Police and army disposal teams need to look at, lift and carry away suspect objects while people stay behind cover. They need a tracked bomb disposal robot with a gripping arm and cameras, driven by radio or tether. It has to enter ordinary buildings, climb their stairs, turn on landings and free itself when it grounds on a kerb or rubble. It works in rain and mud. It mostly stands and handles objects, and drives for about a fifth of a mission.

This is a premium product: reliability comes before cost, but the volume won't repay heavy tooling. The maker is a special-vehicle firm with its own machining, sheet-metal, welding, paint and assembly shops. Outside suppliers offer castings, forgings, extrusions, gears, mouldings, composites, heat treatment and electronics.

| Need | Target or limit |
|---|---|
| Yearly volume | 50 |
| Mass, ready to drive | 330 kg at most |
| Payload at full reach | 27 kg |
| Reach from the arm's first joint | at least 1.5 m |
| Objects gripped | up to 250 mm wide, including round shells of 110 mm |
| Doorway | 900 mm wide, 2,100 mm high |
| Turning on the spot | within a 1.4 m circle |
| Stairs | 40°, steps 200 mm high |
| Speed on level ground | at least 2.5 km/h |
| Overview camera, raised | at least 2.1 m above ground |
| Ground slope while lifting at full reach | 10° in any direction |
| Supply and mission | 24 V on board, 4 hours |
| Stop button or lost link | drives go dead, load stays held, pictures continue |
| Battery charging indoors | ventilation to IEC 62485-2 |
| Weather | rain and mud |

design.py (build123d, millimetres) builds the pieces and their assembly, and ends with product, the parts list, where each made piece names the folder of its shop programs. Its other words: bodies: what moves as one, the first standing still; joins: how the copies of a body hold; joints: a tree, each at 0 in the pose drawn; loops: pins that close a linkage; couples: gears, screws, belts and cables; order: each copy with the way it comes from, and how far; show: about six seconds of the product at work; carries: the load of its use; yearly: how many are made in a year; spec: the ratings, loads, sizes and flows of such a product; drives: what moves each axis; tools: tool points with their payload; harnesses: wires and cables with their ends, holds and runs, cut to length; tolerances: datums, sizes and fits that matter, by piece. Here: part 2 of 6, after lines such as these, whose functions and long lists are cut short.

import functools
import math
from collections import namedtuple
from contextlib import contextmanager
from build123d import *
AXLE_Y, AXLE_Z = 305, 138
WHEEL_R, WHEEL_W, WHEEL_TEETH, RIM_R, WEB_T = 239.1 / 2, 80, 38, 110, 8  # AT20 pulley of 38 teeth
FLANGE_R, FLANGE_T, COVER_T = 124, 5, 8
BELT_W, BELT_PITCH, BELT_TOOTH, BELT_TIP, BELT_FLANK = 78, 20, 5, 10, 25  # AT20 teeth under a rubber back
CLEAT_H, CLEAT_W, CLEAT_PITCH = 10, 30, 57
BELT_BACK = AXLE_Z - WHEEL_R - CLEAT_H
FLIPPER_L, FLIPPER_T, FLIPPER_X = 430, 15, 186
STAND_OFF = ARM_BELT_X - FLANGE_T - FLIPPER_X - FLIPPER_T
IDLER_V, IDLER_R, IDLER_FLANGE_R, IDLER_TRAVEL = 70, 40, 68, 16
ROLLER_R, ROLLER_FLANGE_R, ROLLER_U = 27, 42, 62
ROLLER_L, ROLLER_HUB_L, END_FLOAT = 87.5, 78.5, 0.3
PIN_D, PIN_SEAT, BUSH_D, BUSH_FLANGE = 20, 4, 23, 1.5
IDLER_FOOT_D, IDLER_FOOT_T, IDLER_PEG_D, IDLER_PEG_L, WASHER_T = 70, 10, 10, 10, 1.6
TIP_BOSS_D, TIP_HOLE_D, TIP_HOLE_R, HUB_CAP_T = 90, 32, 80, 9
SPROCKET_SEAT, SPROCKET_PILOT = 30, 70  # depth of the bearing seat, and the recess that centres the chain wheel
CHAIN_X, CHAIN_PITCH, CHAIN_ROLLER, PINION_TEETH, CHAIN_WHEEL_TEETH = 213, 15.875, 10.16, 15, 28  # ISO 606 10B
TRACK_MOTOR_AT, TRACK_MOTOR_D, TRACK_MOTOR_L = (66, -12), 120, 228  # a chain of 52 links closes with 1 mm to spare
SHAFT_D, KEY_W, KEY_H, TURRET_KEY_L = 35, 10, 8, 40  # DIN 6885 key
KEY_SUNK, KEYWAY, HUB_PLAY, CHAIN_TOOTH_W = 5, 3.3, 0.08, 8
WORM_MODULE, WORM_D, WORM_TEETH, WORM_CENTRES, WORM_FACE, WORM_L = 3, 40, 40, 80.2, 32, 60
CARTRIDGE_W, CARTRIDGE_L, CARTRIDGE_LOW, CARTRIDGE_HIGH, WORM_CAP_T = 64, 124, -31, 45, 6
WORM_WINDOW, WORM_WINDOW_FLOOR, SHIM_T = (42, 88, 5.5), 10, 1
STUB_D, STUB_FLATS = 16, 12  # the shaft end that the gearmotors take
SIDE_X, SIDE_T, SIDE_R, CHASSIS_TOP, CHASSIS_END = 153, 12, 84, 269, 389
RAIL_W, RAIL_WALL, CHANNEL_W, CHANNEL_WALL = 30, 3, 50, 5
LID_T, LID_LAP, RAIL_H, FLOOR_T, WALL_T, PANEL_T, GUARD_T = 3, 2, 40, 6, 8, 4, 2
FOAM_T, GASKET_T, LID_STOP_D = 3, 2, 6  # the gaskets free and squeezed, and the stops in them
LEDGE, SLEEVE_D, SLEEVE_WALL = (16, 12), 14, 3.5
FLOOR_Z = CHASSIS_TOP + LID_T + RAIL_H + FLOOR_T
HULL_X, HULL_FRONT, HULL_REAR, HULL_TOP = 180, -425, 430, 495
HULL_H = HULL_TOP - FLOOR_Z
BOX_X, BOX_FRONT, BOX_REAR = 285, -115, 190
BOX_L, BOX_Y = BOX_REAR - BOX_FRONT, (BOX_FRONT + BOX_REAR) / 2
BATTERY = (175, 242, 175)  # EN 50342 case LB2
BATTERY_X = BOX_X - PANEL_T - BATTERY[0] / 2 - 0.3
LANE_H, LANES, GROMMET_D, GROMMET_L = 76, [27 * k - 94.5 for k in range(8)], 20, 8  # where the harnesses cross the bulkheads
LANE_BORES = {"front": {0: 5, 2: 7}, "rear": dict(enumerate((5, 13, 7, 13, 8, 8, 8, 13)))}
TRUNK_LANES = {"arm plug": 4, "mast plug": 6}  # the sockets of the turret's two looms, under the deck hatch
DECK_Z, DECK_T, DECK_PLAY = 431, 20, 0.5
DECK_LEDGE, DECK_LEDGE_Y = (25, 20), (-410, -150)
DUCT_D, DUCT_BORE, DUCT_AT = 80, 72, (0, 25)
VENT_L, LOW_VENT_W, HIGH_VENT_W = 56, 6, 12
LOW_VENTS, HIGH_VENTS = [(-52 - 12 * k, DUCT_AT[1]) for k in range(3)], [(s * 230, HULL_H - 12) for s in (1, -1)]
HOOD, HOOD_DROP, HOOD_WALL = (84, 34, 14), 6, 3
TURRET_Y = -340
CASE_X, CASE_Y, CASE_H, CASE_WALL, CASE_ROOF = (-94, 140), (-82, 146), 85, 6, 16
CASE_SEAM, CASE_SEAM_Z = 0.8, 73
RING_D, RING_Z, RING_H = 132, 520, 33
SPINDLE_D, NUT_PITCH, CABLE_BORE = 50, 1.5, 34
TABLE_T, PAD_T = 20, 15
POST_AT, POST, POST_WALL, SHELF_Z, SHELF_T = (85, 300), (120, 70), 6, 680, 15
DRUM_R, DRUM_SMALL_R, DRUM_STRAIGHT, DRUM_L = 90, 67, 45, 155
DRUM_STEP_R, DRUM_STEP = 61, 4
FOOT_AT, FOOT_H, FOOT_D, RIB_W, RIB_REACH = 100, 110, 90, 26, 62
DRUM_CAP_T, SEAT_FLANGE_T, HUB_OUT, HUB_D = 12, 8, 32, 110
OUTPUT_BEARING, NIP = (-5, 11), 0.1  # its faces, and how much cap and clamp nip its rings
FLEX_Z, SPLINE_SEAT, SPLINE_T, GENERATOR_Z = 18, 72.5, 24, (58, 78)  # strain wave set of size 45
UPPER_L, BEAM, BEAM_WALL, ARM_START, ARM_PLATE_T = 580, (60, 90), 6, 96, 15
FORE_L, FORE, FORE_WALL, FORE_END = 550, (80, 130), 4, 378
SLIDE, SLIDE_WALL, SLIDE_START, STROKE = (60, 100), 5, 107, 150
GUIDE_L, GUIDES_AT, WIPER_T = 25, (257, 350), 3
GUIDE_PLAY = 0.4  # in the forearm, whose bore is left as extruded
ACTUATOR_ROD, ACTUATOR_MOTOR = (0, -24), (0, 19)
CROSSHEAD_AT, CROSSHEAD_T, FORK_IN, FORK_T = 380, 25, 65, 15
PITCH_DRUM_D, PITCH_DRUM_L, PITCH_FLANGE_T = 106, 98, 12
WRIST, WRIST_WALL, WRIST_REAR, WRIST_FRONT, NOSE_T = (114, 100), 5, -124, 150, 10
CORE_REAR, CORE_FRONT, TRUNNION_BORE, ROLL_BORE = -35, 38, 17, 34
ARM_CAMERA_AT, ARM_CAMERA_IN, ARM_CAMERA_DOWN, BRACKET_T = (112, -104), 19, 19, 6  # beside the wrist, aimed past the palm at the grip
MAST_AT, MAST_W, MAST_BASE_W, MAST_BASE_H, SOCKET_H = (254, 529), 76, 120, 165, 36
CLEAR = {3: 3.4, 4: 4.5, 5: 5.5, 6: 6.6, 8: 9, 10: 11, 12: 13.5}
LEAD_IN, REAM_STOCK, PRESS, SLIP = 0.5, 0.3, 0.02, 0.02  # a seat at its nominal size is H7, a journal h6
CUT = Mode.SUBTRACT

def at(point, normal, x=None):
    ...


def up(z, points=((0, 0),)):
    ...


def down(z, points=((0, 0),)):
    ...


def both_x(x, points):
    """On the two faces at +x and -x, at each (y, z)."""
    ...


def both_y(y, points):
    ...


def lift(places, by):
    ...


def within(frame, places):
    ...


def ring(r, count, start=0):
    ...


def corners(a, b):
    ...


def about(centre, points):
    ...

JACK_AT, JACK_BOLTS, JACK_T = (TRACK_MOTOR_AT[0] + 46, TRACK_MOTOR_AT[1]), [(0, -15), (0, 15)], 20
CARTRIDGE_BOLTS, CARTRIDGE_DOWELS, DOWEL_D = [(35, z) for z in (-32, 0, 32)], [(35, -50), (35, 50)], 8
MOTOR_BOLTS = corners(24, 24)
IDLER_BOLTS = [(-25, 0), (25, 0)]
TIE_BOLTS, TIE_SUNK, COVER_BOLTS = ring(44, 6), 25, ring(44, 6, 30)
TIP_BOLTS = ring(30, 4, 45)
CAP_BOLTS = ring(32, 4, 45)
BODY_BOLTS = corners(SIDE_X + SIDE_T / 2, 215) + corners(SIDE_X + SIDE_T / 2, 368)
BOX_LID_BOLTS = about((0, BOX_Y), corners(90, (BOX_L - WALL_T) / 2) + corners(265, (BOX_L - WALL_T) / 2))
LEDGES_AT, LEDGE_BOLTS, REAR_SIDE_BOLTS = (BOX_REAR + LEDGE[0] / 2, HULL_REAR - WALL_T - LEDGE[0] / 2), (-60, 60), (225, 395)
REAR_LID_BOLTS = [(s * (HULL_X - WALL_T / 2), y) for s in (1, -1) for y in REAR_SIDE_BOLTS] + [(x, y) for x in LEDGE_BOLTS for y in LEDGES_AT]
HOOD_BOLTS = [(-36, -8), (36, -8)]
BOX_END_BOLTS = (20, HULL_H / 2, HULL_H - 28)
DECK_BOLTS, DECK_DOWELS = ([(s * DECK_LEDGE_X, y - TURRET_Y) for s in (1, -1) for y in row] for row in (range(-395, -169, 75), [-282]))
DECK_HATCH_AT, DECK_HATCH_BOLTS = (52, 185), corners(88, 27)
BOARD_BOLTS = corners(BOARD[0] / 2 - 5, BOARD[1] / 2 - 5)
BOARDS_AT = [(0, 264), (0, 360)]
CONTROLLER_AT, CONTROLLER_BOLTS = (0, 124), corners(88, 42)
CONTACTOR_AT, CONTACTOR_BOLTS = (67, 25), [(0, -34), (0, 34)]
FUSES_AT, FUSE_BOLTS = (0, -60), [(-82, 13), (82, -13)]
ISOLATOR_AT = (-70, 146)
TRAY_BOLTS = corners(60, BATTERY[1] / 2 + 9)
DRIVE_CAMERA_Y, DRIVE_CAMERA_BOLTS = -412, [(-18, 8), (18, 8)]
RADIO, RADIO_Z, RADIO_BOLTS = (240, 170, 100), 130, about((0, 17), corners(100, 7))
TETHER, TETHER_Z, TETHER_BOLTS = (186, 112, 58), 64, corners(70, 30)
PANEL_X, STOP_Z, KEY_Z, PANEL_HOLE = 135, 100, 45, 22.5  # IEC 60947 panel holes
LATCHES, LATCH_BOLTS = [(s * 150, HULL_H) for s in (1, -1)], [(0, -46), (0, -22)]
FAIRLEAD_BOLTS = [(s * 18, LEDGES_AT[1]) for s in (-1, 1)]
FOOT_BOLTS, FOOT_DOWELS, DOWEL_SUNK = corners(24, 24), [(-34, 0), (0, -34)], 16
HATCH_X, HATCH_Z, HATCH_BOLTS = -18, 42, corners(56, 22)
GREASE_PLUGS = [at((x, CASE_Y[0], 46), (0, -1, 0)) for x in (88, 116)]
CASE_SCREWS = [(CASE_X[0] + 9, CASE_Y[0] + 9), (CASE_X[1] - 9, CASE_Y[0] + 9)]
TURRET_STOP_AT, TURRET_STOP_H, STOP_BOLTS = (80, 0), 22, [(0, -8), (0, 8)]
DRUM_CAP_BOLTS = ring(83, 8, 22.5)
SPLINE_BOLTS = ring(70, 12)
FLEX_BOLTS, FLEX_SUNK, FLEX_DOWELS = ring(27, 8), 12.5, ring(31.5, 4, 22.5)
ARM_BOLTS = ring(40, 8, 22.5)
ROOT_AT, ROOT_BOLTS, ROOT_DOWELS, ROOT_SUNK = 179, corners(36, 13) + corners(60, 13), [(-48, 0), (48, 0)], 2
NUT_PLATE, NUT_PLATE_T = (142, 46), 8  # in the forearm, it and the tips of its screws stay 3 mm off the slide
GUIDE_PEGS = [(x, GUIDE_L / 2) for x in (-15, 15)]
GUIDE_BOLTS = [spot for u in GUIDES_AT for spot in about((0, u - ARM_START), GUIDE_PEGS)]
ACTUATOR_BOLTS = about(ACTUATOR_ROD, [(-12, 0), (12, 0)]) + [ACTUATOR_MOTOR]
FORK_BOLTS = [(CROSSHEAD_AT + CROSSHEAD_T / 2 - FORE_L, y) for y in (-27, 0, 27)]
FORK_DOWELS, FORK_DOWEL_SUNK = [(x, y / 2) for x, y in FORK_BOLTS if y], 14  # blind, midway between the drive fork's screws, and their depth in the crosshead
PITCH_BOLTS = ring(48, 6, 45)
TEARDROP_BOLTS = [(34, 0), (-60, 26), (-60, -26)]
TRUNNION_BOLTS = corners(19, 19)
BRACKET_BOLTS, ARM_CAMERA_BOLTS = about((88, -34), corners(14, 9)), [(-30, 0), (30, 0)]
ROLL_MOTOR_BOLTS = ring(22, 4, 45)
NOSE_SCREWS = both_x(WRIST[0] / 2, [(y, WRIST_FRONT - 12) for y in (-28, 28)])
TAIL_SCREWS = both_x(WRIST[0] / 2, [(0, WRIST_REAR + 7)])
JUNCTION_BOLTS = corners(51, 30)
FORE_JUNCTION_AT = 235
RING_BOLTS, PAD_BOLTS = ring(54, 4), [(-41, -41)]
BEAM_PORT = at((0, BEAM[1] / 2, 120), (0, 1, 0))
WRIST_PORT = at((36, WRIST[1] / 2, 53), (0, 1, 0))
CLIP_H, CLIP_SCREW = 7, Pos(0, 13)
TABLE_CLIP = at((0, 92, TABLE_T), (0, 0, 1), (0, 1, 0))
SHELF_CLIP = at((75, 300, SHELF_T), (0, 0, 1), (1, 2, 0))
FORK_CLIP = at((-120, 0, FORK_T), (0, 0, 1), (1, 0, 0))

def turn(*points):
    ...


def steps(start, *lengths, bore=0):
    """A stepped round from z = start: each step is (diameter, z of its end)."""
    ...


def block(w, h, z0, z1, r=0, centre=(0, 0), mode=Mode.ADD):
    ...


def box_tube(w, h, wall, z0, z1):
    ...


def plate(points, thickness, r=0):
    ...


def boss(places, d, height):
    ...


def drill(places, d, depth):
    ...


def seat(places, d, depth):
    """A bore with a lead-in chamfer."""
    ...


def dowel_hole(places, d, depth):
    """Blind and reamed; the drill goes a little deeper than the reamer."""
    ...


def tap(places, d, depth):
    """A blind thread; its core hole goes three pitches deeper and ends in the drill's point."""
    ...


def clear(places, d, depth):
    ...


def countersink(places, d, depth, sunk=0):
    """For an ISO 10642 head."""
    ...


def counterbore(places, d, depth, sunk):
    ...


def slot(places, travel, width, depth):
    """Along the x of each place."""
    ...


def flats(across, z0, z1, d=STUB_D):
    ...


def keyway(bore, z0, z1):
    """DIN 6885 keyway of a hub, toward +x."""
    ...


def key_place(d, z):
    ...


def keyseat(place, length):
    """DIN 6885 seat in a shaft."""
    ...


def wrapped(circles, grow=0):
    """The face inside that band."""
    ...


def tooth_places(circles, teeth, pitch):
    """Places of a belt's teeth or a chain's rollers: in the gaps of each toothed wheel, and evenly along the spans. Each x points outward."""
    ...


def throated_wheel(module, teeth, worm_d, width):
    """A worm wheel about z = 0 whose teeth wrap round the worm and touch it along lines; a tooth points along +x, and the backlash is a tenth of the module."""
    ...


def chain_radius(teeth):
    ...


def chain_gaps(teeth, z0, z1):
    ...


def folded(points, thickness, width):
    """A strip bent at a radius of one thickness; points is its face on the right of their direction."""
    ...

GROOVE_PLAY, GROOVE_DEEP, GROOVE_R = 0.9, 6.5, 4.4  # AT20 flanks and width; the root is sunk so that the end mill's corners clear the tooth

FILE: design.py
def toothed_wheel(hub_r):
    """Rim, web and hub, with AT20 grooves."""
    flank = [(-depth, (BELT_TIP + GROOVE_PLAY) / 2 + (BELT_TOOTH - depth) * math.tan(math.radians(BELT_FLANK))) for depth in (-1, GROOVE_DEEP)]
    with BuildSketch(mode=Mode.PRIVATE) as groove:
        Polygon(*flank, *[(x, -y) for x, y in flank[::-1]], align=None)
        fillet(groove.vertices().group_by(Axis.X)[0], GROOVE_R)
    with BuildSketch() as outline:
        Circle(WHEEL_R)
        with PolarLocations(WHEEL_R, WHEEL_TEETH):
            add(groove.sketch, mode=CUT)
    extrude(outline.sketch, WHEEL_W)
    for z in (0, (WHEEL_W + WEB_T) / 2):
        with BuildSketch(Plane.XY.offset(z)) as pocket:
            Circle(RIM_R)
            Circle(hub_r, mode=CUT)
        extrude(pocket.sketch, (WHEEL_W - WEB_T) / 2, mode=CUT)
    drill(up(WHEEL_W, ring(TIP_HOLE_R, 8)), TIP_HOLE_D + 8, WHEEL_W)


def make_sprocket():
    with BuildPart() as p:
        toothed_wheel(53)
        drill(up(WHEEL_W), 56, WHEEL_W)
        seat(up(WHEEL_W), SPROCKET_PILOT, 2)
        seat(up(WHEEL_W - 2), 62 - PRESS, SPROCKET_SEAT - 2)
        counterbore(up(WHEEL_W, TIE_BOLTS), 8, WHEEL_W, TIE_SUNK)
        tap(up(WHEEL_W, COVER_BOLTS), 6, 15)
        drill(down(0, ring(40.5, 6, 30)), 19, WHEEL_W - SPROCKET_SEAT - 2)  # they lighten the hub
    return p.part


def make_sprocket_flange():
    with BuildPart() as p:
        boss(up(0), 2 * FLANGE_R, FLANGE_T)
        drill(up(FLANGE_T), SPROCKET_PILOT + 0.3, FLANGE_T)
        drill(up(FLANGE_T, ring(TIP_HOLE_R, 8)), TIP_HOLE_D + 8, FLANGE_T)  # they let the mud out
        clear(up(FLANGE_T, TIE_BOLTS), 8, FLANGE_T)
    return p.part


def make_sprocket_cover():
    with BuildPart() as p:
        boss(up(0), 2 * FLANGE_R, COVER_T)
        countersink(up(COVER_T, COVER_BOLTS), 6, COVER_T)
        drill(up(COVER_T, ring(72, 3, 30)), 13, COVER_T)  # for the drive pegs of a road wheel
    return p.part


RING_SPIGOT = (SPROCKET_PILOT - 0.04, 15 + FLANGE_T + 1.5)


def make_clamp_ring():
    with BuildPart() as p:
        steps(0, (106, 15), RING_SPIGOT, bore=64)
        drill(up(15, TIE_BOLTS), 8, 15)
    return p.part


def make_chain_wheel():
    with BuildPart() as p:
        steps(0, (2 * chain_radius(CHAIN_WHEEL_TEETH) + 8, CHAIN_TOOTH_W), (106, 15), RING_SPIGOT, bore=64)
        chain_gaps(CHAIN_WHEEL_TEETH, 0, CHAIN_TOOTH_W)
        drill(up(15, TIE_BOLTS), 8, 15)
    return p.part


def make_tip_wheel():
    with BuildPart() as p:
        toothed_wheel(42)
        drill(up(WHEEL_W), 41, WHEEL_W)
        seat(up(WHEEL_W) + down(0), 47 - PRESS, 14)  # 6204 bearings
        tap(up(WHEEL_W, CAP_BOLTS) + down(0, CAP_BOLTS), 6, 14)
    return p.part


def make_tip_flange():
    with BuildPart() as p:
        boss(up(0), 2 * FLANGE_R, FLANGE_T)
        drill(up(FLANGE_T), 42, FLANGE_T)
        drill(up(FLANGE_T, ring(TIP_HOLE_R, 8)), TIP_HOLE_D, FLANGE_T)
        clear(up(FLANGE_T, CAP_BOLTS), 6, FLANGE_T)
    return p.part


TIP_AXLE_L = STAND_OFF + FLANGE_T + WHEEL_W + END_FLOAT


def make_tip_axle():
    with BuildPart() as p:
        steps(0.5 - PIN_SEAT, (PIN_D - 0.04, 0), (TIP_BOSS_D, 12), (44, STAND_OFF - 5), (28, STAND_OFF + FLANGE_T), (20, TIP_AXLE_L))
        drill(up(12, TIP_BOLTS), 8, 12)
        tap(up(TIP_AXLE_L), 8, 17)
    return p.part


def make_hub_cap():
    with BuildPart() as p:
        turn((19, 0), (43, 0), (43, HUB_CAP_T - 2), (41, HUB_CAP_T), (0, HUB_CAP_T), (0, 5), (19, 5))
        countersink(up(HUB_CAP_T, CAP_BOLTS), 6, HUB_CAP_T)
    return p.part


def spool(barrel_r, flange_r):
    steps(0, (2 * flange_r, FLANGE_T), (2 * barrel_r, ROLLER_L - 3), (2 * flange_r, ROLLER_L), bore=BUSH_D)
    seat(up(ROLLER_L), 34, ROLLER_L - ROLLER_HUB_L)  # sinks the washer and its screw


def make_roller():
    with BuildPart() as p:
        spool(ROLLER_R, ROLLER_FLANGE_R)
    return p.part


def make_idler():
    with BuildPart() as p:
        spool(IDLER_R, IDLER_FLANGE_R)
        drill(down(0, ring(26, 7)), 20, ROLLER_HUB_L - 2)  # they lighten it
    return p.part


ROLLER_PIN_L = STAND_OFF + ROLLER_HUB_L + BUSH_FLANGE + END_FLOAT


def make_roller_pin():
    """Its collar carries the moment when the robot stands on one roller a side."""
    with BuildPart() as p:
        steps(0.5 - PIN_SEAT, (PIN_D - 0.04, 0), (36, 8), (30, STAND_OFF - BUSH_FLANGE), (PIN_D - 0.04, ROLLER_PIN_L))
        tap(down(0.5 - PIN_SEAT), 10, 18)
        tap(up(ROLLER_PIN_L), 8, 17)
    return p.part


def make_idler_pin():
    """Its slotted foot is clamped by two M8 at 15 kN each: the joint starts to open at 240 N m, against 165 at the belt's peak pull."""
    with BuildPart() as p:
        steps(-IDLER_PEG_L, (IDLER_PEG_D, 0), (IDLER_FOOT_D, IDLER_FOOT_T), (30, STAND_OFF - BUSH_FLANGE), (PIN_D - 0.04, ROLLER_PIN_L))
        slot([place * Rot(0, 0, 90) for place in up(IDLER_FOOT_T, IDLER_BOLTS)], IDLER_TRAVEL, CLEAR[8], IDLER_FOOT_T)
        tap(up(ROLLER_PIN_L), 8, 17)
    return p.part


def belt(span):
    """AT20 belt with cleats, round two wheels and under the idler."""
    circles = [(0, 0, WHEEL_R), (span, 0, WHEEL_R), (span / 2, IDLER_V, -IDLER_R - CLEAT_H - BELT_BACK)]
    back = wrapped(circles, BELT_BACK).outer_wire()
    count, foot = round(back.length / CLEAT_PITCH), BELT_TIP / 2 + (BELT_TOOTH + 1) * math.tan(math.radians(BELT_FLANK))
    cleats = [at(back @ (k / count), (0, 0, 1), back % (k / count)) for k in range(count)]
    with BuildPart() as p:
        with BuildSketch():
            with Locations(*cleats):
                Polygon((-CLEAT_W / 2, -CLEAT_H - 3), (CLEAT_W / 2, -CLEAT_H - 3), (CLEAT_W / 2 + 4, 3), (-CLEAT_W / 2 - 4, 3), align=None)
            add(wrapped(circles, BELT_BACK + CLEAT_H), mode=Mode.INTERSECT)
            add(wrapped(circles, BELT_BACK))
            add(wrapped(circles), mode=CUT)
            with Locations(*tooth_places(circles, (WHEEL_TEETH, WHEEL_TEETH, 0), BELT_PITCH)):
                Polygon((-BELT_TOOTH, BELT_TIP / 2), (-BELT_TOOTH, -BELT_TIP / 2), (1, -foot), (1, foot), align=None)
        extrude(amount=BELT_W)
    return p.part


def make_main_belt():
    return belt(2 * AXLE_Y)


def make_flipper_belt():
    return belt(FLIPPER_L)


def make_chain():
    """It is led round its wheels open, and closed by a connecting link on the top run, where pliers reach it."""
    circles = [(*TRACK_MOTOR_AT, chain_radius(PINION_TEETH)), (AXLE_Y, 0, chain_radius(CHAIN_WHEEL_TEETH))]
    rollers = tooth_places(circles, (PINION_TEETH, CHAIN_WHEEL_TEETH), CHAIN_PITCH)
    link = sorted((x, y) for x, y, z in (roller.position for roller in rollers) if x > JACK_AT[0] and y > 0)[:2]
    with BuildPart() as p:
        with BuildSketch(Plane.XY.offset(4.8), Plane.XY.offset(-8.3)):  # the side plates as two bands
            add(wrapped(circles, 7))
            add(wrapped(circles, -7), mode=CUT)
        extrude(amount=3.5)
        with Locations(*rollers):
            Cylinder(CHAIN_ROLLER / 2, 10)
        boss(up(0, link), 5.08, 10.3)
        extrude(wrapped([(*pin, 5) for pin in link]).moved(Pos(0, 0, 8.3)), 1)  # the spring clip
    return p.part


def make_chain_pinion():
    with BuildPart() as p:
        steps(-26, (50, -4), (2 * chain_radius(PINION_TEETH) + 8, 4), bore=25)
        chain_gaps(PINION_TEETH, -4, 4)
        block(15.8, 8, -26, 4, centre=(7.9, 0), mode=CUT)
    return p.part


# ---------------------------------------------------------------- hull; the walls stand on the floor at y = 0 of their own

LID_HALF = [(BOX_X, BOX_FRONT), (BOX_X, BOX_REAR), (HULL_X, BOX_REAR), (HULL_X, HULL_REAR)]


def make_hull_floor():
    half = [(HULL_X, HULL_FRONT), (HULL_X, BOX_FRONT), *LID_HALF]
    with BuildPart() as p:
        plate(half + [(-x, y) for x, y in half[::-1]], FLOOR_T)
        drill(up(FLOOR_T, [DUCT_AT]), DUCT_BORE, FLOOR_T)
        clear(up(FLOOR_T, BODY_BOLTS), 6, FLOOR_T)
        for centre in BOARDS_AT:
            drill(up(FLOOR_T, about(centre, BOARD_BOLTS)), 3, FLOOR_T)
        drill(up(FLOOR_T, about(CONTROLLER_AT, CONTROLLER_BOLTS) + about(CONTACTOR_AT, CONTACTOR_BOLTS) + about(FUSES_AT, FUSE_BOLTS)), 4, FLOOR_T)
        drill(up(FLOOR_T, about((BATTERY_X, BOX_Y), TRAY_BOLTS) + about((-BATTERY_X, BOX_Y), TRAY_BOLTS)), 4, FLOOR_T)
        clear(up(FLOOR_T, about((0, DRIVE_CAMERA_Y), DRIVE_CAMERA_BOLTS) + FAIRLEAD_BOLTS), 5, FLOOR_T)
        drill(up(FLOOR_T, [(0, DRIVE_CAMERA_Y + 8)]), 16, FLOOR_T)
        drill(up(FLOOR_T, [(s * 120, DRIVE_CAMERA_Y + 8) for s in (1, -1)]), 7, FLOOR_T)  # they drain and vent the nose
        slot([place * Rot(0, 0, 90) for place in up(FLOOR_T, LOW_VENTS)], VENT_L - LOW_VENT_W, LOW_VENT_W, FLOOR_T)
    return p.part


def make_body_rail():
    with BuildPart() as p:
        box_tube(RAIL_W, RAIL_H, RAIL_WALL, -CHASSIS_END - 20, CHASSIS_END + 20)
        drill([at((0, RAIL_H / 2, y), (0, 1, 0)) for x, y in BODY_BOLTS if x > 0], SLEEVE_D, RAIL_H)
    return p.part


def make_rail_sleeve():
    """Keeps a body screw from crushing the rail"""
    with BuildPart() as p:
        boss(up(0), SLEEVE_D, RAIL_H)
        drill(up(RAIL_H), SLEEVE_D - 2 * SLEEVE_WALL, RAIL_H)
    return p.part


def make_floor_channel():
    with BuildPart() as p:
        block(RAIL_H, CHANNEL_W, -CHASSIS_END - 25, CHASSIS_END + 25, centre=(0, CHANNEL_W / 2))
        block(RAIL_H - 2 * CHANNEL_WALL, CHANNEL_W, -CHASSIS_END - 25, CHASSIS_END + 25, centre=(0, CHANNEL_W / 2 + CHANNEL_WALL), mode=CUT)
    return p.part


def make_cable_duct():
    with BuildPart() as p:
        boss(up(0), DUCT_D, RAIL_H)
        drill(up(RAIL_H), DUCT_BORE, RAIL_H)
    return p.part


def make_front_panel():
    with BuildPart() as p:
        block(2 * HULL_X, DECK_Z - FLOOR_Z, 0, WALL_T, centre=(0, (DECK_Z - FLOOR_Z) / 2))
    return p.part


def make_nose_side():
    front = HULL_FRONT + WALL_T
    with BuildPart() as p:
        plate([(front, 0), (BOX_FRONT, 0), (BOX_FRONT, HULL_H), (-300, HULL_H), (front, DECK_Z - FLOOR_Z)], WALL_T)
    return p.part


def make_deck_ledge():
    """Welded inside a nose side; the deck is dowelled and screwed down on it"""
    w, h = DECK_LEDGE
    on_top = lambda spots, shift=0: [at((0, h / 2, y + shift), (0, 1, 0)) for x, y in spots if x > 0 and y + shift < 0]
    with BuildPart() as p:
        block(w, h, *DECK_LEDGE_Y)
        drill(on_top(DECK_BOLTS, TURRET_Y), 8, h)
        seat(on_top(DECK_DOWELS, TURRET_Y), DOWEL_D, h)
        drill(on_top(BODY_BOLTS), 12.5, h)  # for the key of the body screws
    return p.part


def top_edge(xs):
    return [at((x, HULL_H, WALL_T / 2), (0, 1, 0)) for x in xs]


def bulkhead_blank(end):
    half = BOX_X - PANEL_T
    block(2 * half, HULL_H, 0, WALL_T, centre=(0, HULL_H / 2))
    drill(up(WALL_T, [(LANES[lane], LANE_H) for lane in LANE_BORES[end]]), GROMMET_D, WALL_T)
    tap(top_edge(x for x, y in BOX_LID_BOLTS if y > BOX_Y), 4, 10)
    tap(both_x(half, [(y, WALL_T / 2) for y in BOX_END_BOLTS]), 4, 10)


def make_bulkhead():
    with BuildPart() as p:
        bulkhead_blank("rear")
        slot(up(WALL_T, HIGH_VENTS), VENT_L - HIGH_VENT_W, HIGH_VENT_W, WALL_T)
        for vent in HIGH_VENTS:
            drill(up(WALL_T, about(vent, HOOD_BOLTS)), 4, WALL_T)
    return p.part


def make_vent_hood():
    """Lets the batteries' gas out downward, and keeps rain out of the vent"""
    w, h, depth = HOOD
    with BuildPart() as p:
        block(w, h, 0, depth, r=3, centre=(0, -HOOD_DROP))
        block(VENT_L + 4, 2 * h, 0, depth - HOOD_WALL, r=6.5, centre=(0, HIGH_VENT_W / 2 + 1 - h), mode=CUT)
        clear(up(depth, HOOD_BOLTS), 4, depth)
    return p.part


def make_front_bulkhead():
    with BuildPart() as p:
        bulkhead_blank("front")
        drill(up(WALL_T, [ISOLATOR_AT]), PANEL_HOLE, WALL_T)  # for the main switch
        drill(up(WALL_T, [(LANES[lane], LANE_H) for lane in TRUNK_LANES.values()]), 25, WALL_T)
    return p.part


BOX_END_SCREWS = up(PANEL_T, [(s * (BOX_L - WALL_T) / 2, y) for s in (1, -1) for y in BOX_END_BOLTS])


def make_box_end():
    with BuildPart() as p:
        block(BOX_L + 2 * LID_LAP, HULL_H, 0, PANEL_T, centre=(0, HULL_H / 2))
        countersink(BOX_END_SCREWS, 4, PANEL_T)
    return p.part


def make_rear_side():
    with BuildPart() as p:
        plate([(BOX_REAR, 0), (HULL_REAR - WALL_T, 0), (HULL_REAR - WALL_T, HULL_H), (BOX_REAR, HULL_H)], WALL_T)
        tap(top_edge(REAR_SIDE_BOLTS), 4, 10)
    return p.part


def make_rear_panel():
    with BuildPart() as p:
        block(2 * HULL_X, HULL_H, 0, WALL_T, centre=(0, HULL_H / 2))
        clear(up(WALL_T, about((0, RADIO_Z), RADIO_BOLTS) + about((0, TETHER_Z), TETHER_BOLTS)), 6, WALL_T)
        drill(up(WALL_T, [(0, RADIO_Z + 18), (0, TETHER_Z + 30)]), 26, WALL_T)
        drill(up(WALL_T, [(x, y) for x in (-PANEL_X, PANEL_X) for y in (STOP_Z, KEY_Z)]), PANEL_HOLE, WALL_T)
        for latch in LATCHES:
            drill(up(WALL_T, about(latch, LATCH_BOLTS)), 4, WALL_T)
    return p.part


def make_lid_gasket():
    with BuildPart() as p:
        plate(LID_HALF + [(-x, y) for x, y in LID_HALF[::-1]], FOAM_T)
        block(2 * BOX_X - 20, BOX_L - 24, 0, FOAM_T, r=5, centre=(0, BOX_Y), mode=CUT)
        block(2 * HULL_X - 24, LEDGES_AT[1] - LEDGES_AT[0] - LEDGE[0], 0, FOAM_T, r=5, centre=(0, sum(LEDGES_AT) / 2), mode=CUT)
        drill(up(FOAM_T, BOX_LID_BOLTS + REAR_LID_BOLTS), LID_STOP_D, FOAM_T)
    return p.part


def make_lid_ledge():
    """Backs the gasket under the rear lid's long edges"""
    with BuildPart() as p:
        block(*LEDGE, WALL_T - HULL_X, HULL_X - WALL_T)
        tap([at((0, LEDGE[1] / 2, x), (0, 1, 0)) for x in LEDGE_BOLTS], 4, 8.5)
        drill([at((0, LEDGE[1] / 2, x), (0, 1, 0)) for x, y in FAIRLEAD_BOLTS], 9.5, LEDGE[1])  # for the key of the fairlead's screws
    return p.part


BATTERY_LID = [(BOX_X + 5, -24), (BOX_X + 5, LID_T), (-BOX_X - 5, LID_T), (-BOX_X - 5, -24)]


def make_battery_lid():
    with BuildPart() as p:
        folded(BATTERY_LID, LID_T, BOX_L + 2 * LID_LAP)
        clear([at((x, LID_T, y - BOX_Y), (0, 1, 0)) for x, y in BOX_LID_BOLTS], 4, LID_T)
    return p.part


def make_rear_lid():
    with BuildPart() as p:
        block(2 * (HULL_X + LID_LAP), HULL_REAR - BOX_REAR - LID_LAP - 1, 0, LID_T, r=2, centre=(0, (BOX_REAR + LID_LAP + HULL_REAR) / 2))
        clear(up(LID_T, REAR_LID_BOLTS), 4, LID_T)
    return p.part


def make_battery_tray():
    """A frame round three sides of the battery's foot"""
    w, length = BATTERY[:2]
    with BuildPart() as p:
        block(w, length + 36, 0, WALL_T, r=4, centre=(-9, 0))
        block(w + 0.6, length + 0.6, 0, WALL_T, r=4, mode=CUT)
        clear(up(WALL_T, TRAY_BOLTS), 4, WALL_T)
    return p.part


def make_fairlead():
    """Leads a tether out behind the tracks; it hangs under the floor at y = 0."""
    with BuildPart() as p:
        with BuildSketch():
            Rectangle(52, 20, align=(Align.CENTER, Align.MAX))
            with Locations((0, -36)):
                Circle(30)
        extrude(amount=15)
        drill(up(15, [(0, -36)]), 15, 15)
        tap([at((x, 0, 7.5), (0, 1, 0)) for x, y in FAIRLEAD_BOLTS], 5, 12)
    return p.part


# ---------------------------------------------------------------- turret

TURRET_WORM_Z = CASE_H - CASE_ROOF - CARTRIDGE_W / 2
TOP_SEAT_Z = CASE_H - 27
CASE_LUGS = [(CASE_X[0] + 9, y) for y in (-62, 40)] + [(CASE_X[1] - 7, y) for y in (-62, 30, 120)] + [(-20, CASE_Y[1] - 6.5)]
CASE_DOWELS = [(CASE_LUGS[k][0], 0) for k in (0, 2)]  # they hold the two bearing seats in line within 0.04 mm, or 2 minutes of arc


def make_deck():
    front, rear = HULL_FRONT + WALL_T - TURRET_Y + DECK_PLAY, BOX_FRONT - TURRET_Y - DECK_PLAY
    with BuildPart() as p:
        block(2 * (HULL_X - WALL_T - DECK_PLAY), rear - front, -DECK_T, 0, r=8, centre=(0, (front + rear) / 2))
        drill(up(0), 72, DECK_T)
        seat(down(-DECK_T), 80 - PRESS, DECK_T - 4)  # 32010 bearing
        block(170, 70, -DECK_T, 0, r=12, centre=(-4, 97), mode=CUT)  # room for the motor and its lead
        block(160, 56, -DECK_T, 0, r=12, centre=DECK_HATCH_AT, mode=CUT)  # a hand reaches the turret's plugs through it
        drill(up(0, about(DECK_HATCH_AT, DECK_HATCH_BOLTS)), 4, DECK_T)
        block(96, 60, -DECK_T, -5, r=12, centre=(-94, DECK_HATCH_AT[1]), mode=CUT)  # lightening pockets
        block(44, 190, -DECK_T, -5, r=12, centre=(-120, 40), mode=CUT)
        clear(up(0, CASE_LUGS), 8, DECK_T)
        clear(up(0, DECK_BOLTS), 8, DECK_T)
        seat(down(-DECK_T, CASE_DOWELS + DECK_DOWELS), DOWEL_D, DECK_T)
    return p.part


def make_deck_hatch():
    with BuildPart() as p:
        block(190, 70, 0, LID_T, r=4)
        clear(up(LID_T, DECK_HATCH_BOLTS), 4, LID_T)
    return p.part


def make_turret_case():
    w, length, centre = CASE_X[1] - CASE_X[0], CASE_Y[1] - CASE_Y[0], (sum(CASE_X) / 2, sum(CASE_Y) / 2)
    with BuildPart() as p:
        block(w, length, 0, CASE_SEAM_Z, r=3, centre=centre)
        block(w - 2 * CASE_SEAM, length - 2 * CASE_SEAM, CASE_SEAM_Z, CASE_H, r=3 - CASE_SEAM, centre=centre)  # the roof is one with the walls, and its seam a step
        with BuildSketch() as room:
            with Locations((centre[0] - 4, centre[1])):
                Rectangle(w - 2 * CASE_WALL - 8, length - 2 * CASE_WALL)
            with Locations(*[lug for lug in CASE_LUGS + CASE_DOWELS if lug[0] < 0]):
                Rectangle(16, 14, mode=CUT)
            offset(amount=-10.5, kind=Kind.ARC)
            offset(amount=10.5)
        extrude(amount=CASE_H - CASE_ROOF, mode=CUT)
        boss(up(TOP_SEAT_Z - 4), 94, 20)
        drill(up(CASE_H), 72, CASE_H)
        seat(up(CASE_H), 80 - PRESS, CASE_H - TOP_SEAT_Z)
        tap(down(0, CASE_LUGS), 8, 18)
        dowel_hole(down(0, CASE_DOWELS), DOWEL_D, 14)
        countersink(up(CASE_H, [(WORM_CENTRES + y, z) for y, z in CARTRIDGE_BOLTS]), 10, CASE_ROOF)
        seat(up(CASE_H, about((WORM_CENTRES, 0), CARTRIDGE_DOWELS)), DOWEL_D, CASE_ROOF)
        tap(up(CASE_H, CASE_SCREWS + about(TURRET_STOP_AT, STOP_BOLTS)), 6, 10)
        hatch = at((HATCH_X, CASE_Y[0], HATCH_Z), (0, -1, 0), (1, 0, 0))
        drill([hatch * Pos(10, 0)], 24, CASE_WALL)  # greasing port behind the hatch
        drill(within(hatch, up(0, HATCH_BOLTS)), 4, 14)
        drill(GREASE_PLUGS, 6, CASE_WALL)
    return p.part


def make_turret_stop():
    """Two screw heads on the turret's ring meet it just past the ends of the range."""
    with BuildPart() as p:
        block(25, 30, 0, TURRET_STOP_H)
        clear(up(TURRET_STOP_H, STOP_BOLTS), 6, TURRET_STOP_H)
    return p.part


def make_hatch():
    with BuildPart() as p:
        block(126, 58, 0, LID_T, r=3)
        clear(up(LID_T, HATCH_BOLTS), 4, LID_T)
    return p.part


SPINDLE_END, TURRET_KEY = DECK_Z - RING_Z - 39, key_place(SPINDLE_D, DECK_Z - RING_Z + 28)
SPINDLE_THREAD = (SPINDLE_END, SPINDLE_END + 19)
RING_STOPS, RING_STOP_DEEP = [Rot(0, 0, angle) * at((RING_D / 2, 0, 10), (1, 0, 0)) for angle in (-112, 112)], 8


def make_turret_spindle():
    """The ring on which the arm stands, with its hollow shaft; the end has an M50 x 1.5 thread."""
    with BuildPart() as p:
        steps(SPINDLE_END, (SPINDLE_D, DECK_Z + TOP_SEAT_Z + 20 - RING_Z), (62, 0), (RING_D, RING_H), (39.96, RING_H + 5), bore=CABLE_BORE)
        keyseat(TURRET_KEY, TURRET_KEY_L)
        counterbore(down(0, RING_BOLTS), 10, RING_H, 15)
        drill(down(0, ring(48, 4, 45)), 24, RING_H - 6)  # they lighten the ring
        tap(RING_STOPS, 6, RING_STOP_DEEP)
    return p.part


def make_turret_wheel():
    low, high = -4 - TURRET_WORM_Z, TOP_SEAT_Z - TURRET_WORM_Z - END_FLOAT  # short of the upper bearing, so that the nut sets the preload
    with BuildPart() as p:
        throated_wheel(WORM_MODULE, WORM_TEETH, WORM_D, WORM_FACE)  # 220 MPa on the flanks at the rated torque, where the bronze allows 425
        steps(low, (64, high))
        seat(up(high) + down(low), SPINDLE_D + HUB_PLAY, high - low)
        keyway(SPINDLE_D, low, high)
    return p.part


def make_turret_table():
    x, y = POST_AT
    outline = [(-48, -72), (48, -72), (74, -46), (74, 110), (x + 68, y - 60), (x + 68, y + 43), (x - 68, y + 43), (-74, 90), (-74, -46)]
    with BuildPart() as p:
        plate(outline, TABLE_T, r=4)
        seat(down(0), 40, TABLE_T)
        drill(up(TABLE_T, RING_BOLTS), 10, TABLE_T)
        drill(up(TABLE_T, PAD_BOLTS), 8, TABLE_T)
        counterbore(down(0, FOOT_BOLTS), 10, TABLE_T, 10.5)
        seat(up(TABLE_T, FOOT_DOWELS), DOWEL_D, TABLE_T)
        tap([TABLE_CLIP * CLIP_SCREW], 4, 10)
    return p.part


def make_foot_pad():
    with BuildPart() as p:
        plate([(-34, -64), (34, -64), (54, -44), (54, 44), (34, 64), (-34, 64), (-54, 44), (-54, -44)], PAD_T, r=4)
        drill(up(PAD_T), CABLE_BORE, PAD_T)
        block(14, 70, 0, PAD_T, centre=(0, 35), mode=CUT)  # way out for the mast's harness
        clear(up(PAD_T, FOOT_BOLTS), 10, PAD_T)
        clear(up(PAD_T, PAD_BOLTS), 8, PAD_T)
        seat(up(PAD_T, FOOT_DOWELS), DOWEL_D, PAD_T)
    return p.part


POST_H = SHELF_Z - RING_Z - RING_H - TABLE_T
SPEAKER_BOLTS = [(-47, 0), (47, 0)]


def make_mast_post():
    with BuildPart() as p:
        box_tube(*POST, POST_WALL, 0, POST_H)
        drill([at((x, -POST[1] / 2, POST_H / 2), (0, -1, 0)) for x, y in SPEAKER_BOLTS], 4, 6)
    return p.part


def make_mast_shelf():
    (px, py), (mx, my), half = POST_AT, MAST_AT, MAST_BASE_W / 2 + 7
    outline = [(px - 68, py - 43), (124, py - 43), (124, 110), (186, 110), (200, py), (mx + half, my - half), (mx + half, my + half), (120, my + half), (120, py + 130), (px - 68, py + 43)]
    with BuildPart() as p:
        plate(outline, SHELF_T, r=8)
        drill(up(SHELF_T, [MAST_AT]), 60, SHELF_T)
        drill([SHELF_CLIP * CLIP_SCREW], 4, SHELF_T)
    return p.part


# ---------------------------------------------------------------- shoulder and elbow

FOOT = at((0, -FOOT_H, FOOT_AT), (0, -1, 0), (1, 0, 0))
FOOT_PORT = Pos(0, 21 - FOOT_H, FOOT_AT + FOOT_D / 2 - 4)

FOOT_BORE_L = 34  # its floor stays 2 off the nearest thread of the circular spline
DRUM_SEATS = [(78.5, 0), (78, 0.5), (78, 46), (77.5, 48), (77.5, SPLINE_SEAT), (63, SPLINE_SEAT), (63, 80)]  # bearing seat and circular spline
DRUM_NECK = [(21 - PRESS / 2, 138), (21 - PRESS / 2, 151), (16, 151), (16, DRUM_L)]  # 6004 bearing and motor pilot
DRUM_ROOM = [(54, 80), (54, 132), (48, 138)]  # cored


def drum_body(stock=0):
    """The outside of the casting: a tapered drum on a round foot between two ribs; stock lies on the three faces that are machined."""
    draft = math.tan(math.radians(2))
    with BuildPart() as p:
        with BuildSketch(Plane.YZ) as section:
            Polygon((0, -stock), (DRUM_R, -stock), (DRUM_R, DRUM_STRAIGHT), (DRUM_SMALL_R, DRUM_L - 18), (DRUM_SMALL_R, DRUM_L + stock), (0, DRUM_L + stock), align=None)
            fillet(section.vertices().filter_by(lambda v: FOOT_AT < v.Y < DRUM_L - 10), 60)
        revolve(axis=Axis.Z)
        ribs = [(RIB_REACH, RIB_W / 2), (0, RIB_W / 2 + RIB_REACH * draft), (-RIB_REACH, RIB_W / 2)]
        with BuildSketch(Plane(FOOT).offset(stock)) as foot:
            Circle(FOOT_D / 2)
            Polygon(*ribs, *[(-x, -w) for x, w in ribs], align=None)
            fillet(foot.vertices().filter_by(lambda v: abs(v.X) < RIB_REACH - 1), 8)
            fillet(foot.vertices().filter_by(lambda v: abs(v.X) > RIB_REACH - 1), 3)
        extrude(amount=-FOOT_H)
        fillet([e for e in p.edges(Select.LAST) if e.geom_type not in (GeomType.LINE, GeomType.CIRCLE)], 6)
    return p.part


def make_joint_drum():
    with BuildPart() as p:
        add(drum_body())
        with BuildSketch(Plane.XZ):
            Polygon((0, 0), *DRUM_SEATS, *DRUM_ROOM, *DRUM_NECK, (0, DRUM_L), align=None)
        revolve(axis=Axis.Z, mode=CUT)
        with BuildSketch(Plane.XY.offset(DRUM_L)):
            Circle(DRUM_R)
            Circle(DRUM_STEP_R, mode=CUT)
        extrude(amount=-DRUM_STEP, mode=CUT)
        tap(down(0, DRUM_CAP_BOLTS), 5, 13)
        tap(down(SPLINE_SEAT, SPLINE_BOLTS), 8, 18)
        tap(up(DRUM_L, MOTOR_BOLTS), 6, 12)
        tap(within(FOOT, up(0, FOOT_BOLTS)), 10, 22)
        dowel_hole(within(FOOT, up(0, FOOT_DOWELS)), DOWEL_D, DOWEL_SUNK + 2)
        drill([FOOT], CABLE_BORE, FOOT_BORE_L)
        drill(lift([FOOT_PORT], 5), 36, 5)
        drill([FOOT_PORT], 25, 12)
        drill([FOOT_PORT], 23.5, FOOT_D / 2 - 4)
    return p.part


def make_bearing_seat():
    """Holds the crossed roller bearing in the drum's mouth"""
    floor = OUTPUT_BEARING[1]
    with BuildPart() as p:
        turn((70, -SEAT_FLANGE_T), (DRUM_R, -SEAT_FLANGE_T), (DRUM_R, 0), (77.97, 0), (77.97, floor + 5), (65, floor + 5), (65, floor), (70, floor))
        clear(up(0, DRUM_CAP_BOLTS), 5, SEAT_FLANGE_T)
    return p.part


CAP_FACE = -SEAT_FLANGE_T - DRUM_CAP_T


def make_drum_cap():
    back, spigot = -SEAT_FLANGE_T - NIP, OUTPUT_BEARING[0]
    with BuildPart() as p:
        turn((57, CAP_FACE), (DRUM_R - 1, CAP_FACE), (DRUM_R, CAP_FACE + 1), (DRUM_R, back), (69.97, back), (69.97, spigot), (65, spigot), (65, CAP_FACE + 3), (57, CAP_FACE + 3))
        countersink(down(CAP_FACE, DRUM_CAP_BOLTS), 5, DRUM_CAP_T)
    return p.part


def make_output_hub():
    shoulder, end = OUTPUT_BEARING[0], OUTPUT_BEARING[1] - NIP
    with BuildPart() as p:
        turn((0, -HUB_OUT - 5), (11.98, -HUB_OUT - 5), (11.98, -HUB_OUT), (HUB_D / 2 - 2, -HUB_OUT), (HUB_D / 2, 6 - HUB_OUT), (HUB_D / 2, shoulder), (50, shoulder), (50, end), (0, end))
        tap(down(-HUB_OUT, ARM_BOLTS), 10, 21)
        counterbore(down(-HUB_OUT, FLEX_BOLTS), 12, HUB_OUT + end, FLEX_SUNK)
        dowel_hole(up(end, FLEX_DOWELS), 6, 10)
    return p.part


def make_hub_clamp():
    """Centres the flexspline, and holds the 608 bearing that takes the wave generator's thrust"""
    with BuildPart() as p:
        steps(OUTPUT_BEARING[1], (HUB_D, FLEX_Z - 1), (72, FLEX_Z), (35.96, FLEX_Z + 7), bore=18)
        seat(up(FLEX_Z + 7), 22 - PRESS / 2, 7)
        clear(up(FLEX_Z, FLEX_BOLTS), 12, FLEX_Z - OUTPUT_BEARING[1])
        seat(down(OUTPUT_BEARING[1], FLEX_DOWELS), 6, FLEX_Z - OUTPUT_BEARING[1])
    return p.part


def make_input_shaft():
    low, high = GENERATOR_Z[0] + 1, GENERATOR_Z[1]
    with BuildPart() as p:
        steps(FLEX_Z, (8 + PRESS / 4, low), (STUB_D, high), (25, 139), (20 - SLIP, 151), (STUB_D, DRUM_L + 22))  # k5 in the 608 bearing
        flats(STUB_FLATS, low, high)
        flats(STUB_FLATS, DRUM_L - 3, DRUM_L + 22)
    return p.part


def make_thrust_sleeve():
    with BuildPart() as p:
        steps(FLEX_Z + 7, (12, GENERATOR_Z[0] - 12), (22, GENERATOR_Z[0] - END_FLOAT))
        drill(up(GENERATOR_Z[0]), 8.2, GENERATOR_Z[0])
    return p.part


def make_motor_guard():
    with BuildPart() as p:
        plate([(0, 0), (58, 0), (0, 70)], FLOOR_T, r=3)
    return p.part


# ---------------------------------------------------------------- upper arm and forearm; the tubes run along z, with x up


def make_arm_plate():
    """Screwed and dowelled to its tube, so that no weld softens it: 135 MPa at the tube's end under the payload and the turret's peak, against 460."""
    with BuildPart() as p:
        extrude(wrapped([(0, 0, HUB_D / 2), (245, -17, 10), (245, 17, 10)]), ARM_PLATE_T)
        seat(up(ARM_PLATE_T), 24, ARM_PLATE_T)
        countersink(down(0, ARM_BOLTS), 10, ARM_PLATE_T)
        countersink(down(0, about((ROOT_AT, 0), ROOT_BOLTS)), 8, ARM_PLATE_T, ROOT_SUNK)
        seat(down(0, about((ROOT_AT, 0), ROOT_DOWELS)), DOWEL_D, ARM_PLATE_T)
    return p.part


def make_nut_plate():
    """Takes the arm plate's screws inside the tube; each thread is one diameter long, and strips at 49 kN"""
    with BuildPart() as p:
        block(*NUT_PLATE, 0, NUT_PLATE_T, r=6)
        drill(up(NUT_PLATE_T, ROOT_BOLTS), 8, NUT_PLATE_T)
        clear(up(NUT_PLATE_T, ROOT_DOWELS), DOWEL_D, NUT_PLATE_T)
    return p.part


def root_holes(width, wall):
    side = at((0, -width / 2, ROOT_AT - ARM_START), (0, -1, 0), (0, 0, 1))
    clear(within(side, up(0, ROOT_BOLTS)), 8, wall)
    seat(within(side, up(0, ROOT_DOWELS)), DOWEL_D, wall)


ELBOW_SEAT = at((BEAM[0] / 2, 0, UPPER_L - ARM_START), (1, 0, 0), (0, 0, 1))


def make_upper_beam():
    with BuildPart() as p:
        box_tube(*BEAM, BEAM_WALL, 0, UPPER_L - ARM_START + RIB_REACH + 3)
        clear(within(ELBOW_SEAT, up(0, FOOT_BOLTS)), 10, BEAM_WALL)
        drill(within(ELBOW_SEAT, down(-BEAM[0], FOOT_BOLTS)), 18, BEAM_WALL)  # for the key
        seat(within(ELBOW_SEAT, up(0, [(-x, y) for x, y in FOOT_DOWELS])), DOWEL_D, BEAM_WALL)
        root_holes(BEAM[1], BEAM_WALL)
        drill([ELBOW_SEAT], 24, BEAM_WALL)
        drill([BEAM_PORT], 25, BEAM_WALL)
    return p.part


FORE_TOP = at((FORE[0] / 2, 0, FORE_JUNCTION_AT - ARM_START), (1, 0, 0), (0, 0, 1))
ACTUATOR_LEAD = 22
ACTUATOR_PORT = at((FORE[0] / 2, 0, ACTUATOR_LEAD), (1, 0, 0))


def make_forearm_tube():
    with BuildPart() as p:
        box_tube(*FORE, FORE_WALL, 0, FORE_END - ARM_START)
        drill(both_y(FORE[1] / 2, GUIDE_BOLTS), 6, FORE_WALL)
        root_holes(FORE[1], FORE_WALL)
        drill(within(FORE_TOP, up(0, JUNCTION_BOLTS)), 4, FORE_WALL)
        drill([ACTUATOR_PORT], 13, FORE_WALL)
    return p.part


def make_forearm_end():
    with BuildPart() as p:
        block(FORE[0] - 2 * FORE_WALL - 0.1, FORE[1] - 2 * FORE_WALL - 0.1, 0, 10, r=1)  # the welder dresses it to its tube
        countersink(down(0, ACTUATOR_BOLTS), 6, 10)
    return p.part


GUIDE, WIPER = ([side - 2 * FORE_WALL - play for side in FORE] for play in (GUIDE_PLAY, 0.1))


def make_slide_guide():
    """Its window is milled to the measured size of the slide tube"""
    with BuildPart() as p:
        block(*GUIDE, 0, GUIDE_L, r=1)
        block(SLIDE[0] + 0.2, SLIDE[1] + 0.2, 0, GUIDE_L, mode=CUT)
        drill(up(GUIDE_L, corners(SLIDE[0] / 2 - 2, SLIDE[1] / 2 - 2)), 7, GUIDE_L)
        drill(both_y(GUIDE[1] / 2, GUIDE_PEGS), 6.1 + GUIDE_PLAY, (GUIDE[1] - SLIDE[1]) / 2)  # four screws stand in it as pegs, and let it settle on the tube's wall
    return p.part


def make_slide_wiper():
    """Oiled felt in the forearm's mouth"""
    with BuildPart() as p:
        block(*WIPER, 0, WIPER_T, r=1)
        block(SLIDE[0] - 0.4, SLIDE[1] - 0.4, 0, WIPER_T, mode=CUT)
    return p.part


SLIDE_NOTCH = (18, 22)  # for the actuator's lead


def make_slide_tube():
    with BuildPart() as p:
        box_tube(*SLIDE, SLIDE_WALL, 0, CROSSHEAD_AT - SLIDE_START)
        slot([at((SLIDE[0] / 2, 0, 0), (1, 0, 0), (0, 0, 1))], 2 * SLIDE_NOTCH[1] - SLIDE_NOTCH[0], SLIDE_NOTCH[0], SLIDE_WALL)
    return p.part


def make_crosshead():
    with BuildPart() as p:
        block(FORE[0], 2 * FORK_IN, 0, CROSSHEAD_T)
        counterbore(up(CROSSHEAD_T, [ACTUATOR_ROD]), 10, CROSSHEAD_T, 11)
        tap(both_y(FORK_IN, [(y, CROSSHEAD_T / 2) for x, y in FORK_BOLTS]), 8, 18)
        dowel_hole(both_y(FORK_IN, [(y, CROSSHEAD_T / 2) for x, y in FORK_DOWELS])[:2], DOWEL_D, FORK_DOWEL_SUNK)
    return p.part


def fork_blank():
    """The wrist axis is z; z = 0 is the face toward the wrist box."""
    rear = CROSSHEAD_AT - FORE_L + 3
    extrude(wrapped([(0, 0, 56), (rear, FORE[0] / 2 - 3, 3), (rear, 3 - FORE[0] / 2, 3)]), FORK_T)
    drill(up(FORK_T), 41, FORK_T)
    seat(down(0), 47 - PRESS, 12)  # 6005 bearing
    countersink(up(FORK_T, FORK_BOLTS), 8, FORK_T)


def make_drive_fork():
    """Two spring pins carry the wrist's torque into the crosshead"""
    with BuildPart() as p:
        fork_blank()
        dowel_hole(down(0, FORK_DOWELS), DOWEL_D, 24 - FORK_DOWEL_SUNK + 0.5)
        drill(up(FORK_T, PITCH_BOLTS), 5, FORK_T)
        drill([FORK_CLIP * CLIP_SCREW], 4, FORK_T)
    return p.part


def make_cable_fork():
    with BuildPart() as p:
        fork_blank()
        drill(up(FORK_T, TEARDROP_BOLTS), 4, FORK_T)
    return p.part


TEARDROP_H, TEARDROP_L, TEARDROP_NOTCH = 28, 118, 6


def make_teardrop_cover():
    with BuildPart() as p:
        extrude(wrapped([(0, 0, 44), (-TEARDROP_L, 0, 24)]), TEARDROP_H - 8)
        extrude(wrapped([(0, 0, 24), (-TEARDROP_L + 40, 0, 18)]), TEARDROP_H)
        extrude(wrapped([(0, 0, 20), (-TEARDROP_L, 0, 14)]), TEARDROP_H - 11, mode=CUT)
        extrude(wrapped([(0, 0, 20), (-TEARDROP_L + 40, 0, 14)]), TEARDROP_H - 3, mode=CUT)
        block(40, TEARDROP_NOTCH, 0, TEARDROP_NOTCH, centre=(-TEARDROP_L - 20, 0), mode=CUT)  # grips the wires where they leave
        clear(up(TEARDROP_H - 8, TEARDROP_BOLTS), 4, TEARDROP_H)
        drill(up(TEARDROP_H), 16, 3)  # the wires are led into the trunnion through it
    return p.part


def make_pitch_drum():
    with BuildPart() as p:
        turn((42.5, 0), (PITCH_DRUM_D / 2, 0), (PITCH_DRUM_D / 2, PITCH_DRUM_L), (16, PITCH_DRUM_L), (16, PITCH_DRUM_L - 12), (42.5, PITCH_DRUM_L - 12))
        clear(down(0, PITCH_BOLTS), 5, PITCH_DRUM_L)
        drill(up(PITCH_DRUM_L, MOTOR_BOLTS), 6, 12)
    return p.part


# ---------------------------------------------------------------- wrist; z runs from the pitch axis to the gripper

WRIST_IN = (WRIST[0] - 2 * WRIST_WALL - 0.2, WRIST[1] - 2 * WRIST_WALL - 0.4)  # core and ends are milled to the measured bore of each length of tube
WRIST_SIDES = [at((s * WRIST[0] / 2, 0, 0), (s, 0, 0), (0, 0, 1)) for s in (1, -1)]
WRIST_TOP = at((0, WRIST[1] / 2, 0), (0, 1, 0), (0, 0, 1))
ARM_CAMERA = Pos(*ARM_CAMERA_AT, BRACKET_T) * Rot(0, 0, ARM_CAMERA_IN - 90)
TRUNNION_SHOULDER = FORK_IN - WRIST[0] / 2


def make_wrist_box():
    with BuildPart() as p:
        box_tube(*WRIST, WRIST_WALL, WRIST_REAR, WRIST_FRONT)
        drill(WRIST_SIDES, 24, WRIST_WALL)
        for side in WRIST_SIDES:
            clear(within(side, up(0, TRUNNION_BOLTS)), 8, WRIST_WALL)
        countersink(NOSE_SCREWS + TAIL_SCREWS, 5, WRIST_WALL)
        drill(within(WRIST_TOP, up(0, BRACKET_BOLTS)), 4, WRIST_WALL)
        drill([WRIST_PORT], 16, WRIST_WALL)
    return p.part


def make_camera_bracket():
    """Carries the arm camera on the wrist, so that it keeps the jaws in view at every pitch"""
    outboard = (ARM_CAMERA * Pos(*ARM_CAMERA_BOLTS[1])).position
    with BuildPart() as p:
        extrude(wrapped([(*bolt, 9) for bolt in BRACKET_BOLTS[:3]] + [(outboard.X, outboard.Y, 14)]), BRACKET_T)
        clear(up(BRACKET_T, BRACKET_BOLTS), 4, BRACKET_T)
        drill(within(ARM_CAMERA, up(0, ARM_CAMERA_BOLTS)), 4, BRACKET_T)
    return p.part


def make_wrist_core():
    """Carries the trunnions and the roll motor"""
    with BuildPart() as p:
        block(*WRIST_IN, CORE_REAR, CORE_FRONT, r=3)
        seat(down(CORE_REAR), 57, CORE_FRONT - CORE_REAR - 10)
        drill(up(CORE_FRONT), 32, 10)
        countersink(up(CORE_FRONT, ROLL_MOTOR_BOLTS), 5, 10)
        block(40, 22, CORE_REAR, CORE_FRONT, r=10.5, centre=(WRIST_IN[0] / 2, 0), mode=CUT)  # wire channel
        for side in (1, -1):
            block(80, 24, CORE_REAR, CORE_FRONT, r=11, centre=(0, side * WRIST_IN[1] / 2), mode=CUT)  # they lighten it
        for side in lift(WRIST_SIDES, WRIST_IN[0] / 2 - WRIST[0] / 2):
            tap(within(side, up(0, TRUNNION_BOLTS)), 8, 16)
    return p.part


def trunnion(length, bore):
    steps(-4, (23.9, 0), (76, TRUNNION_SHOULDER - SHIM_T), (25, TRUNNION_SHOULDER + length), bore=bore)
    countersink(up(TRUNNION_SHOULDER - SHIM_T, TRUNNION_BOLTS), 8, TRUNNION_SHOULDER - SHIM_T)


def make_drive_trunnion():
    with BuildPart() as p:
        trunnion(FORK_T + 22, 0)
        flats(19, TRUNNION_SHOULDER + FORK_T - 1, TRUNNION_SHOULDER + FORK_T + 22, 25)
    return p.part


def make_cable_trunnion():
    with BuildPart() as p:
        trunnion(12, TRUNNION_BORE)
    return p.part


ROLL_SEATS = (WRIST_FRONT - 38, WRIST_FRONT + NOSE_T)
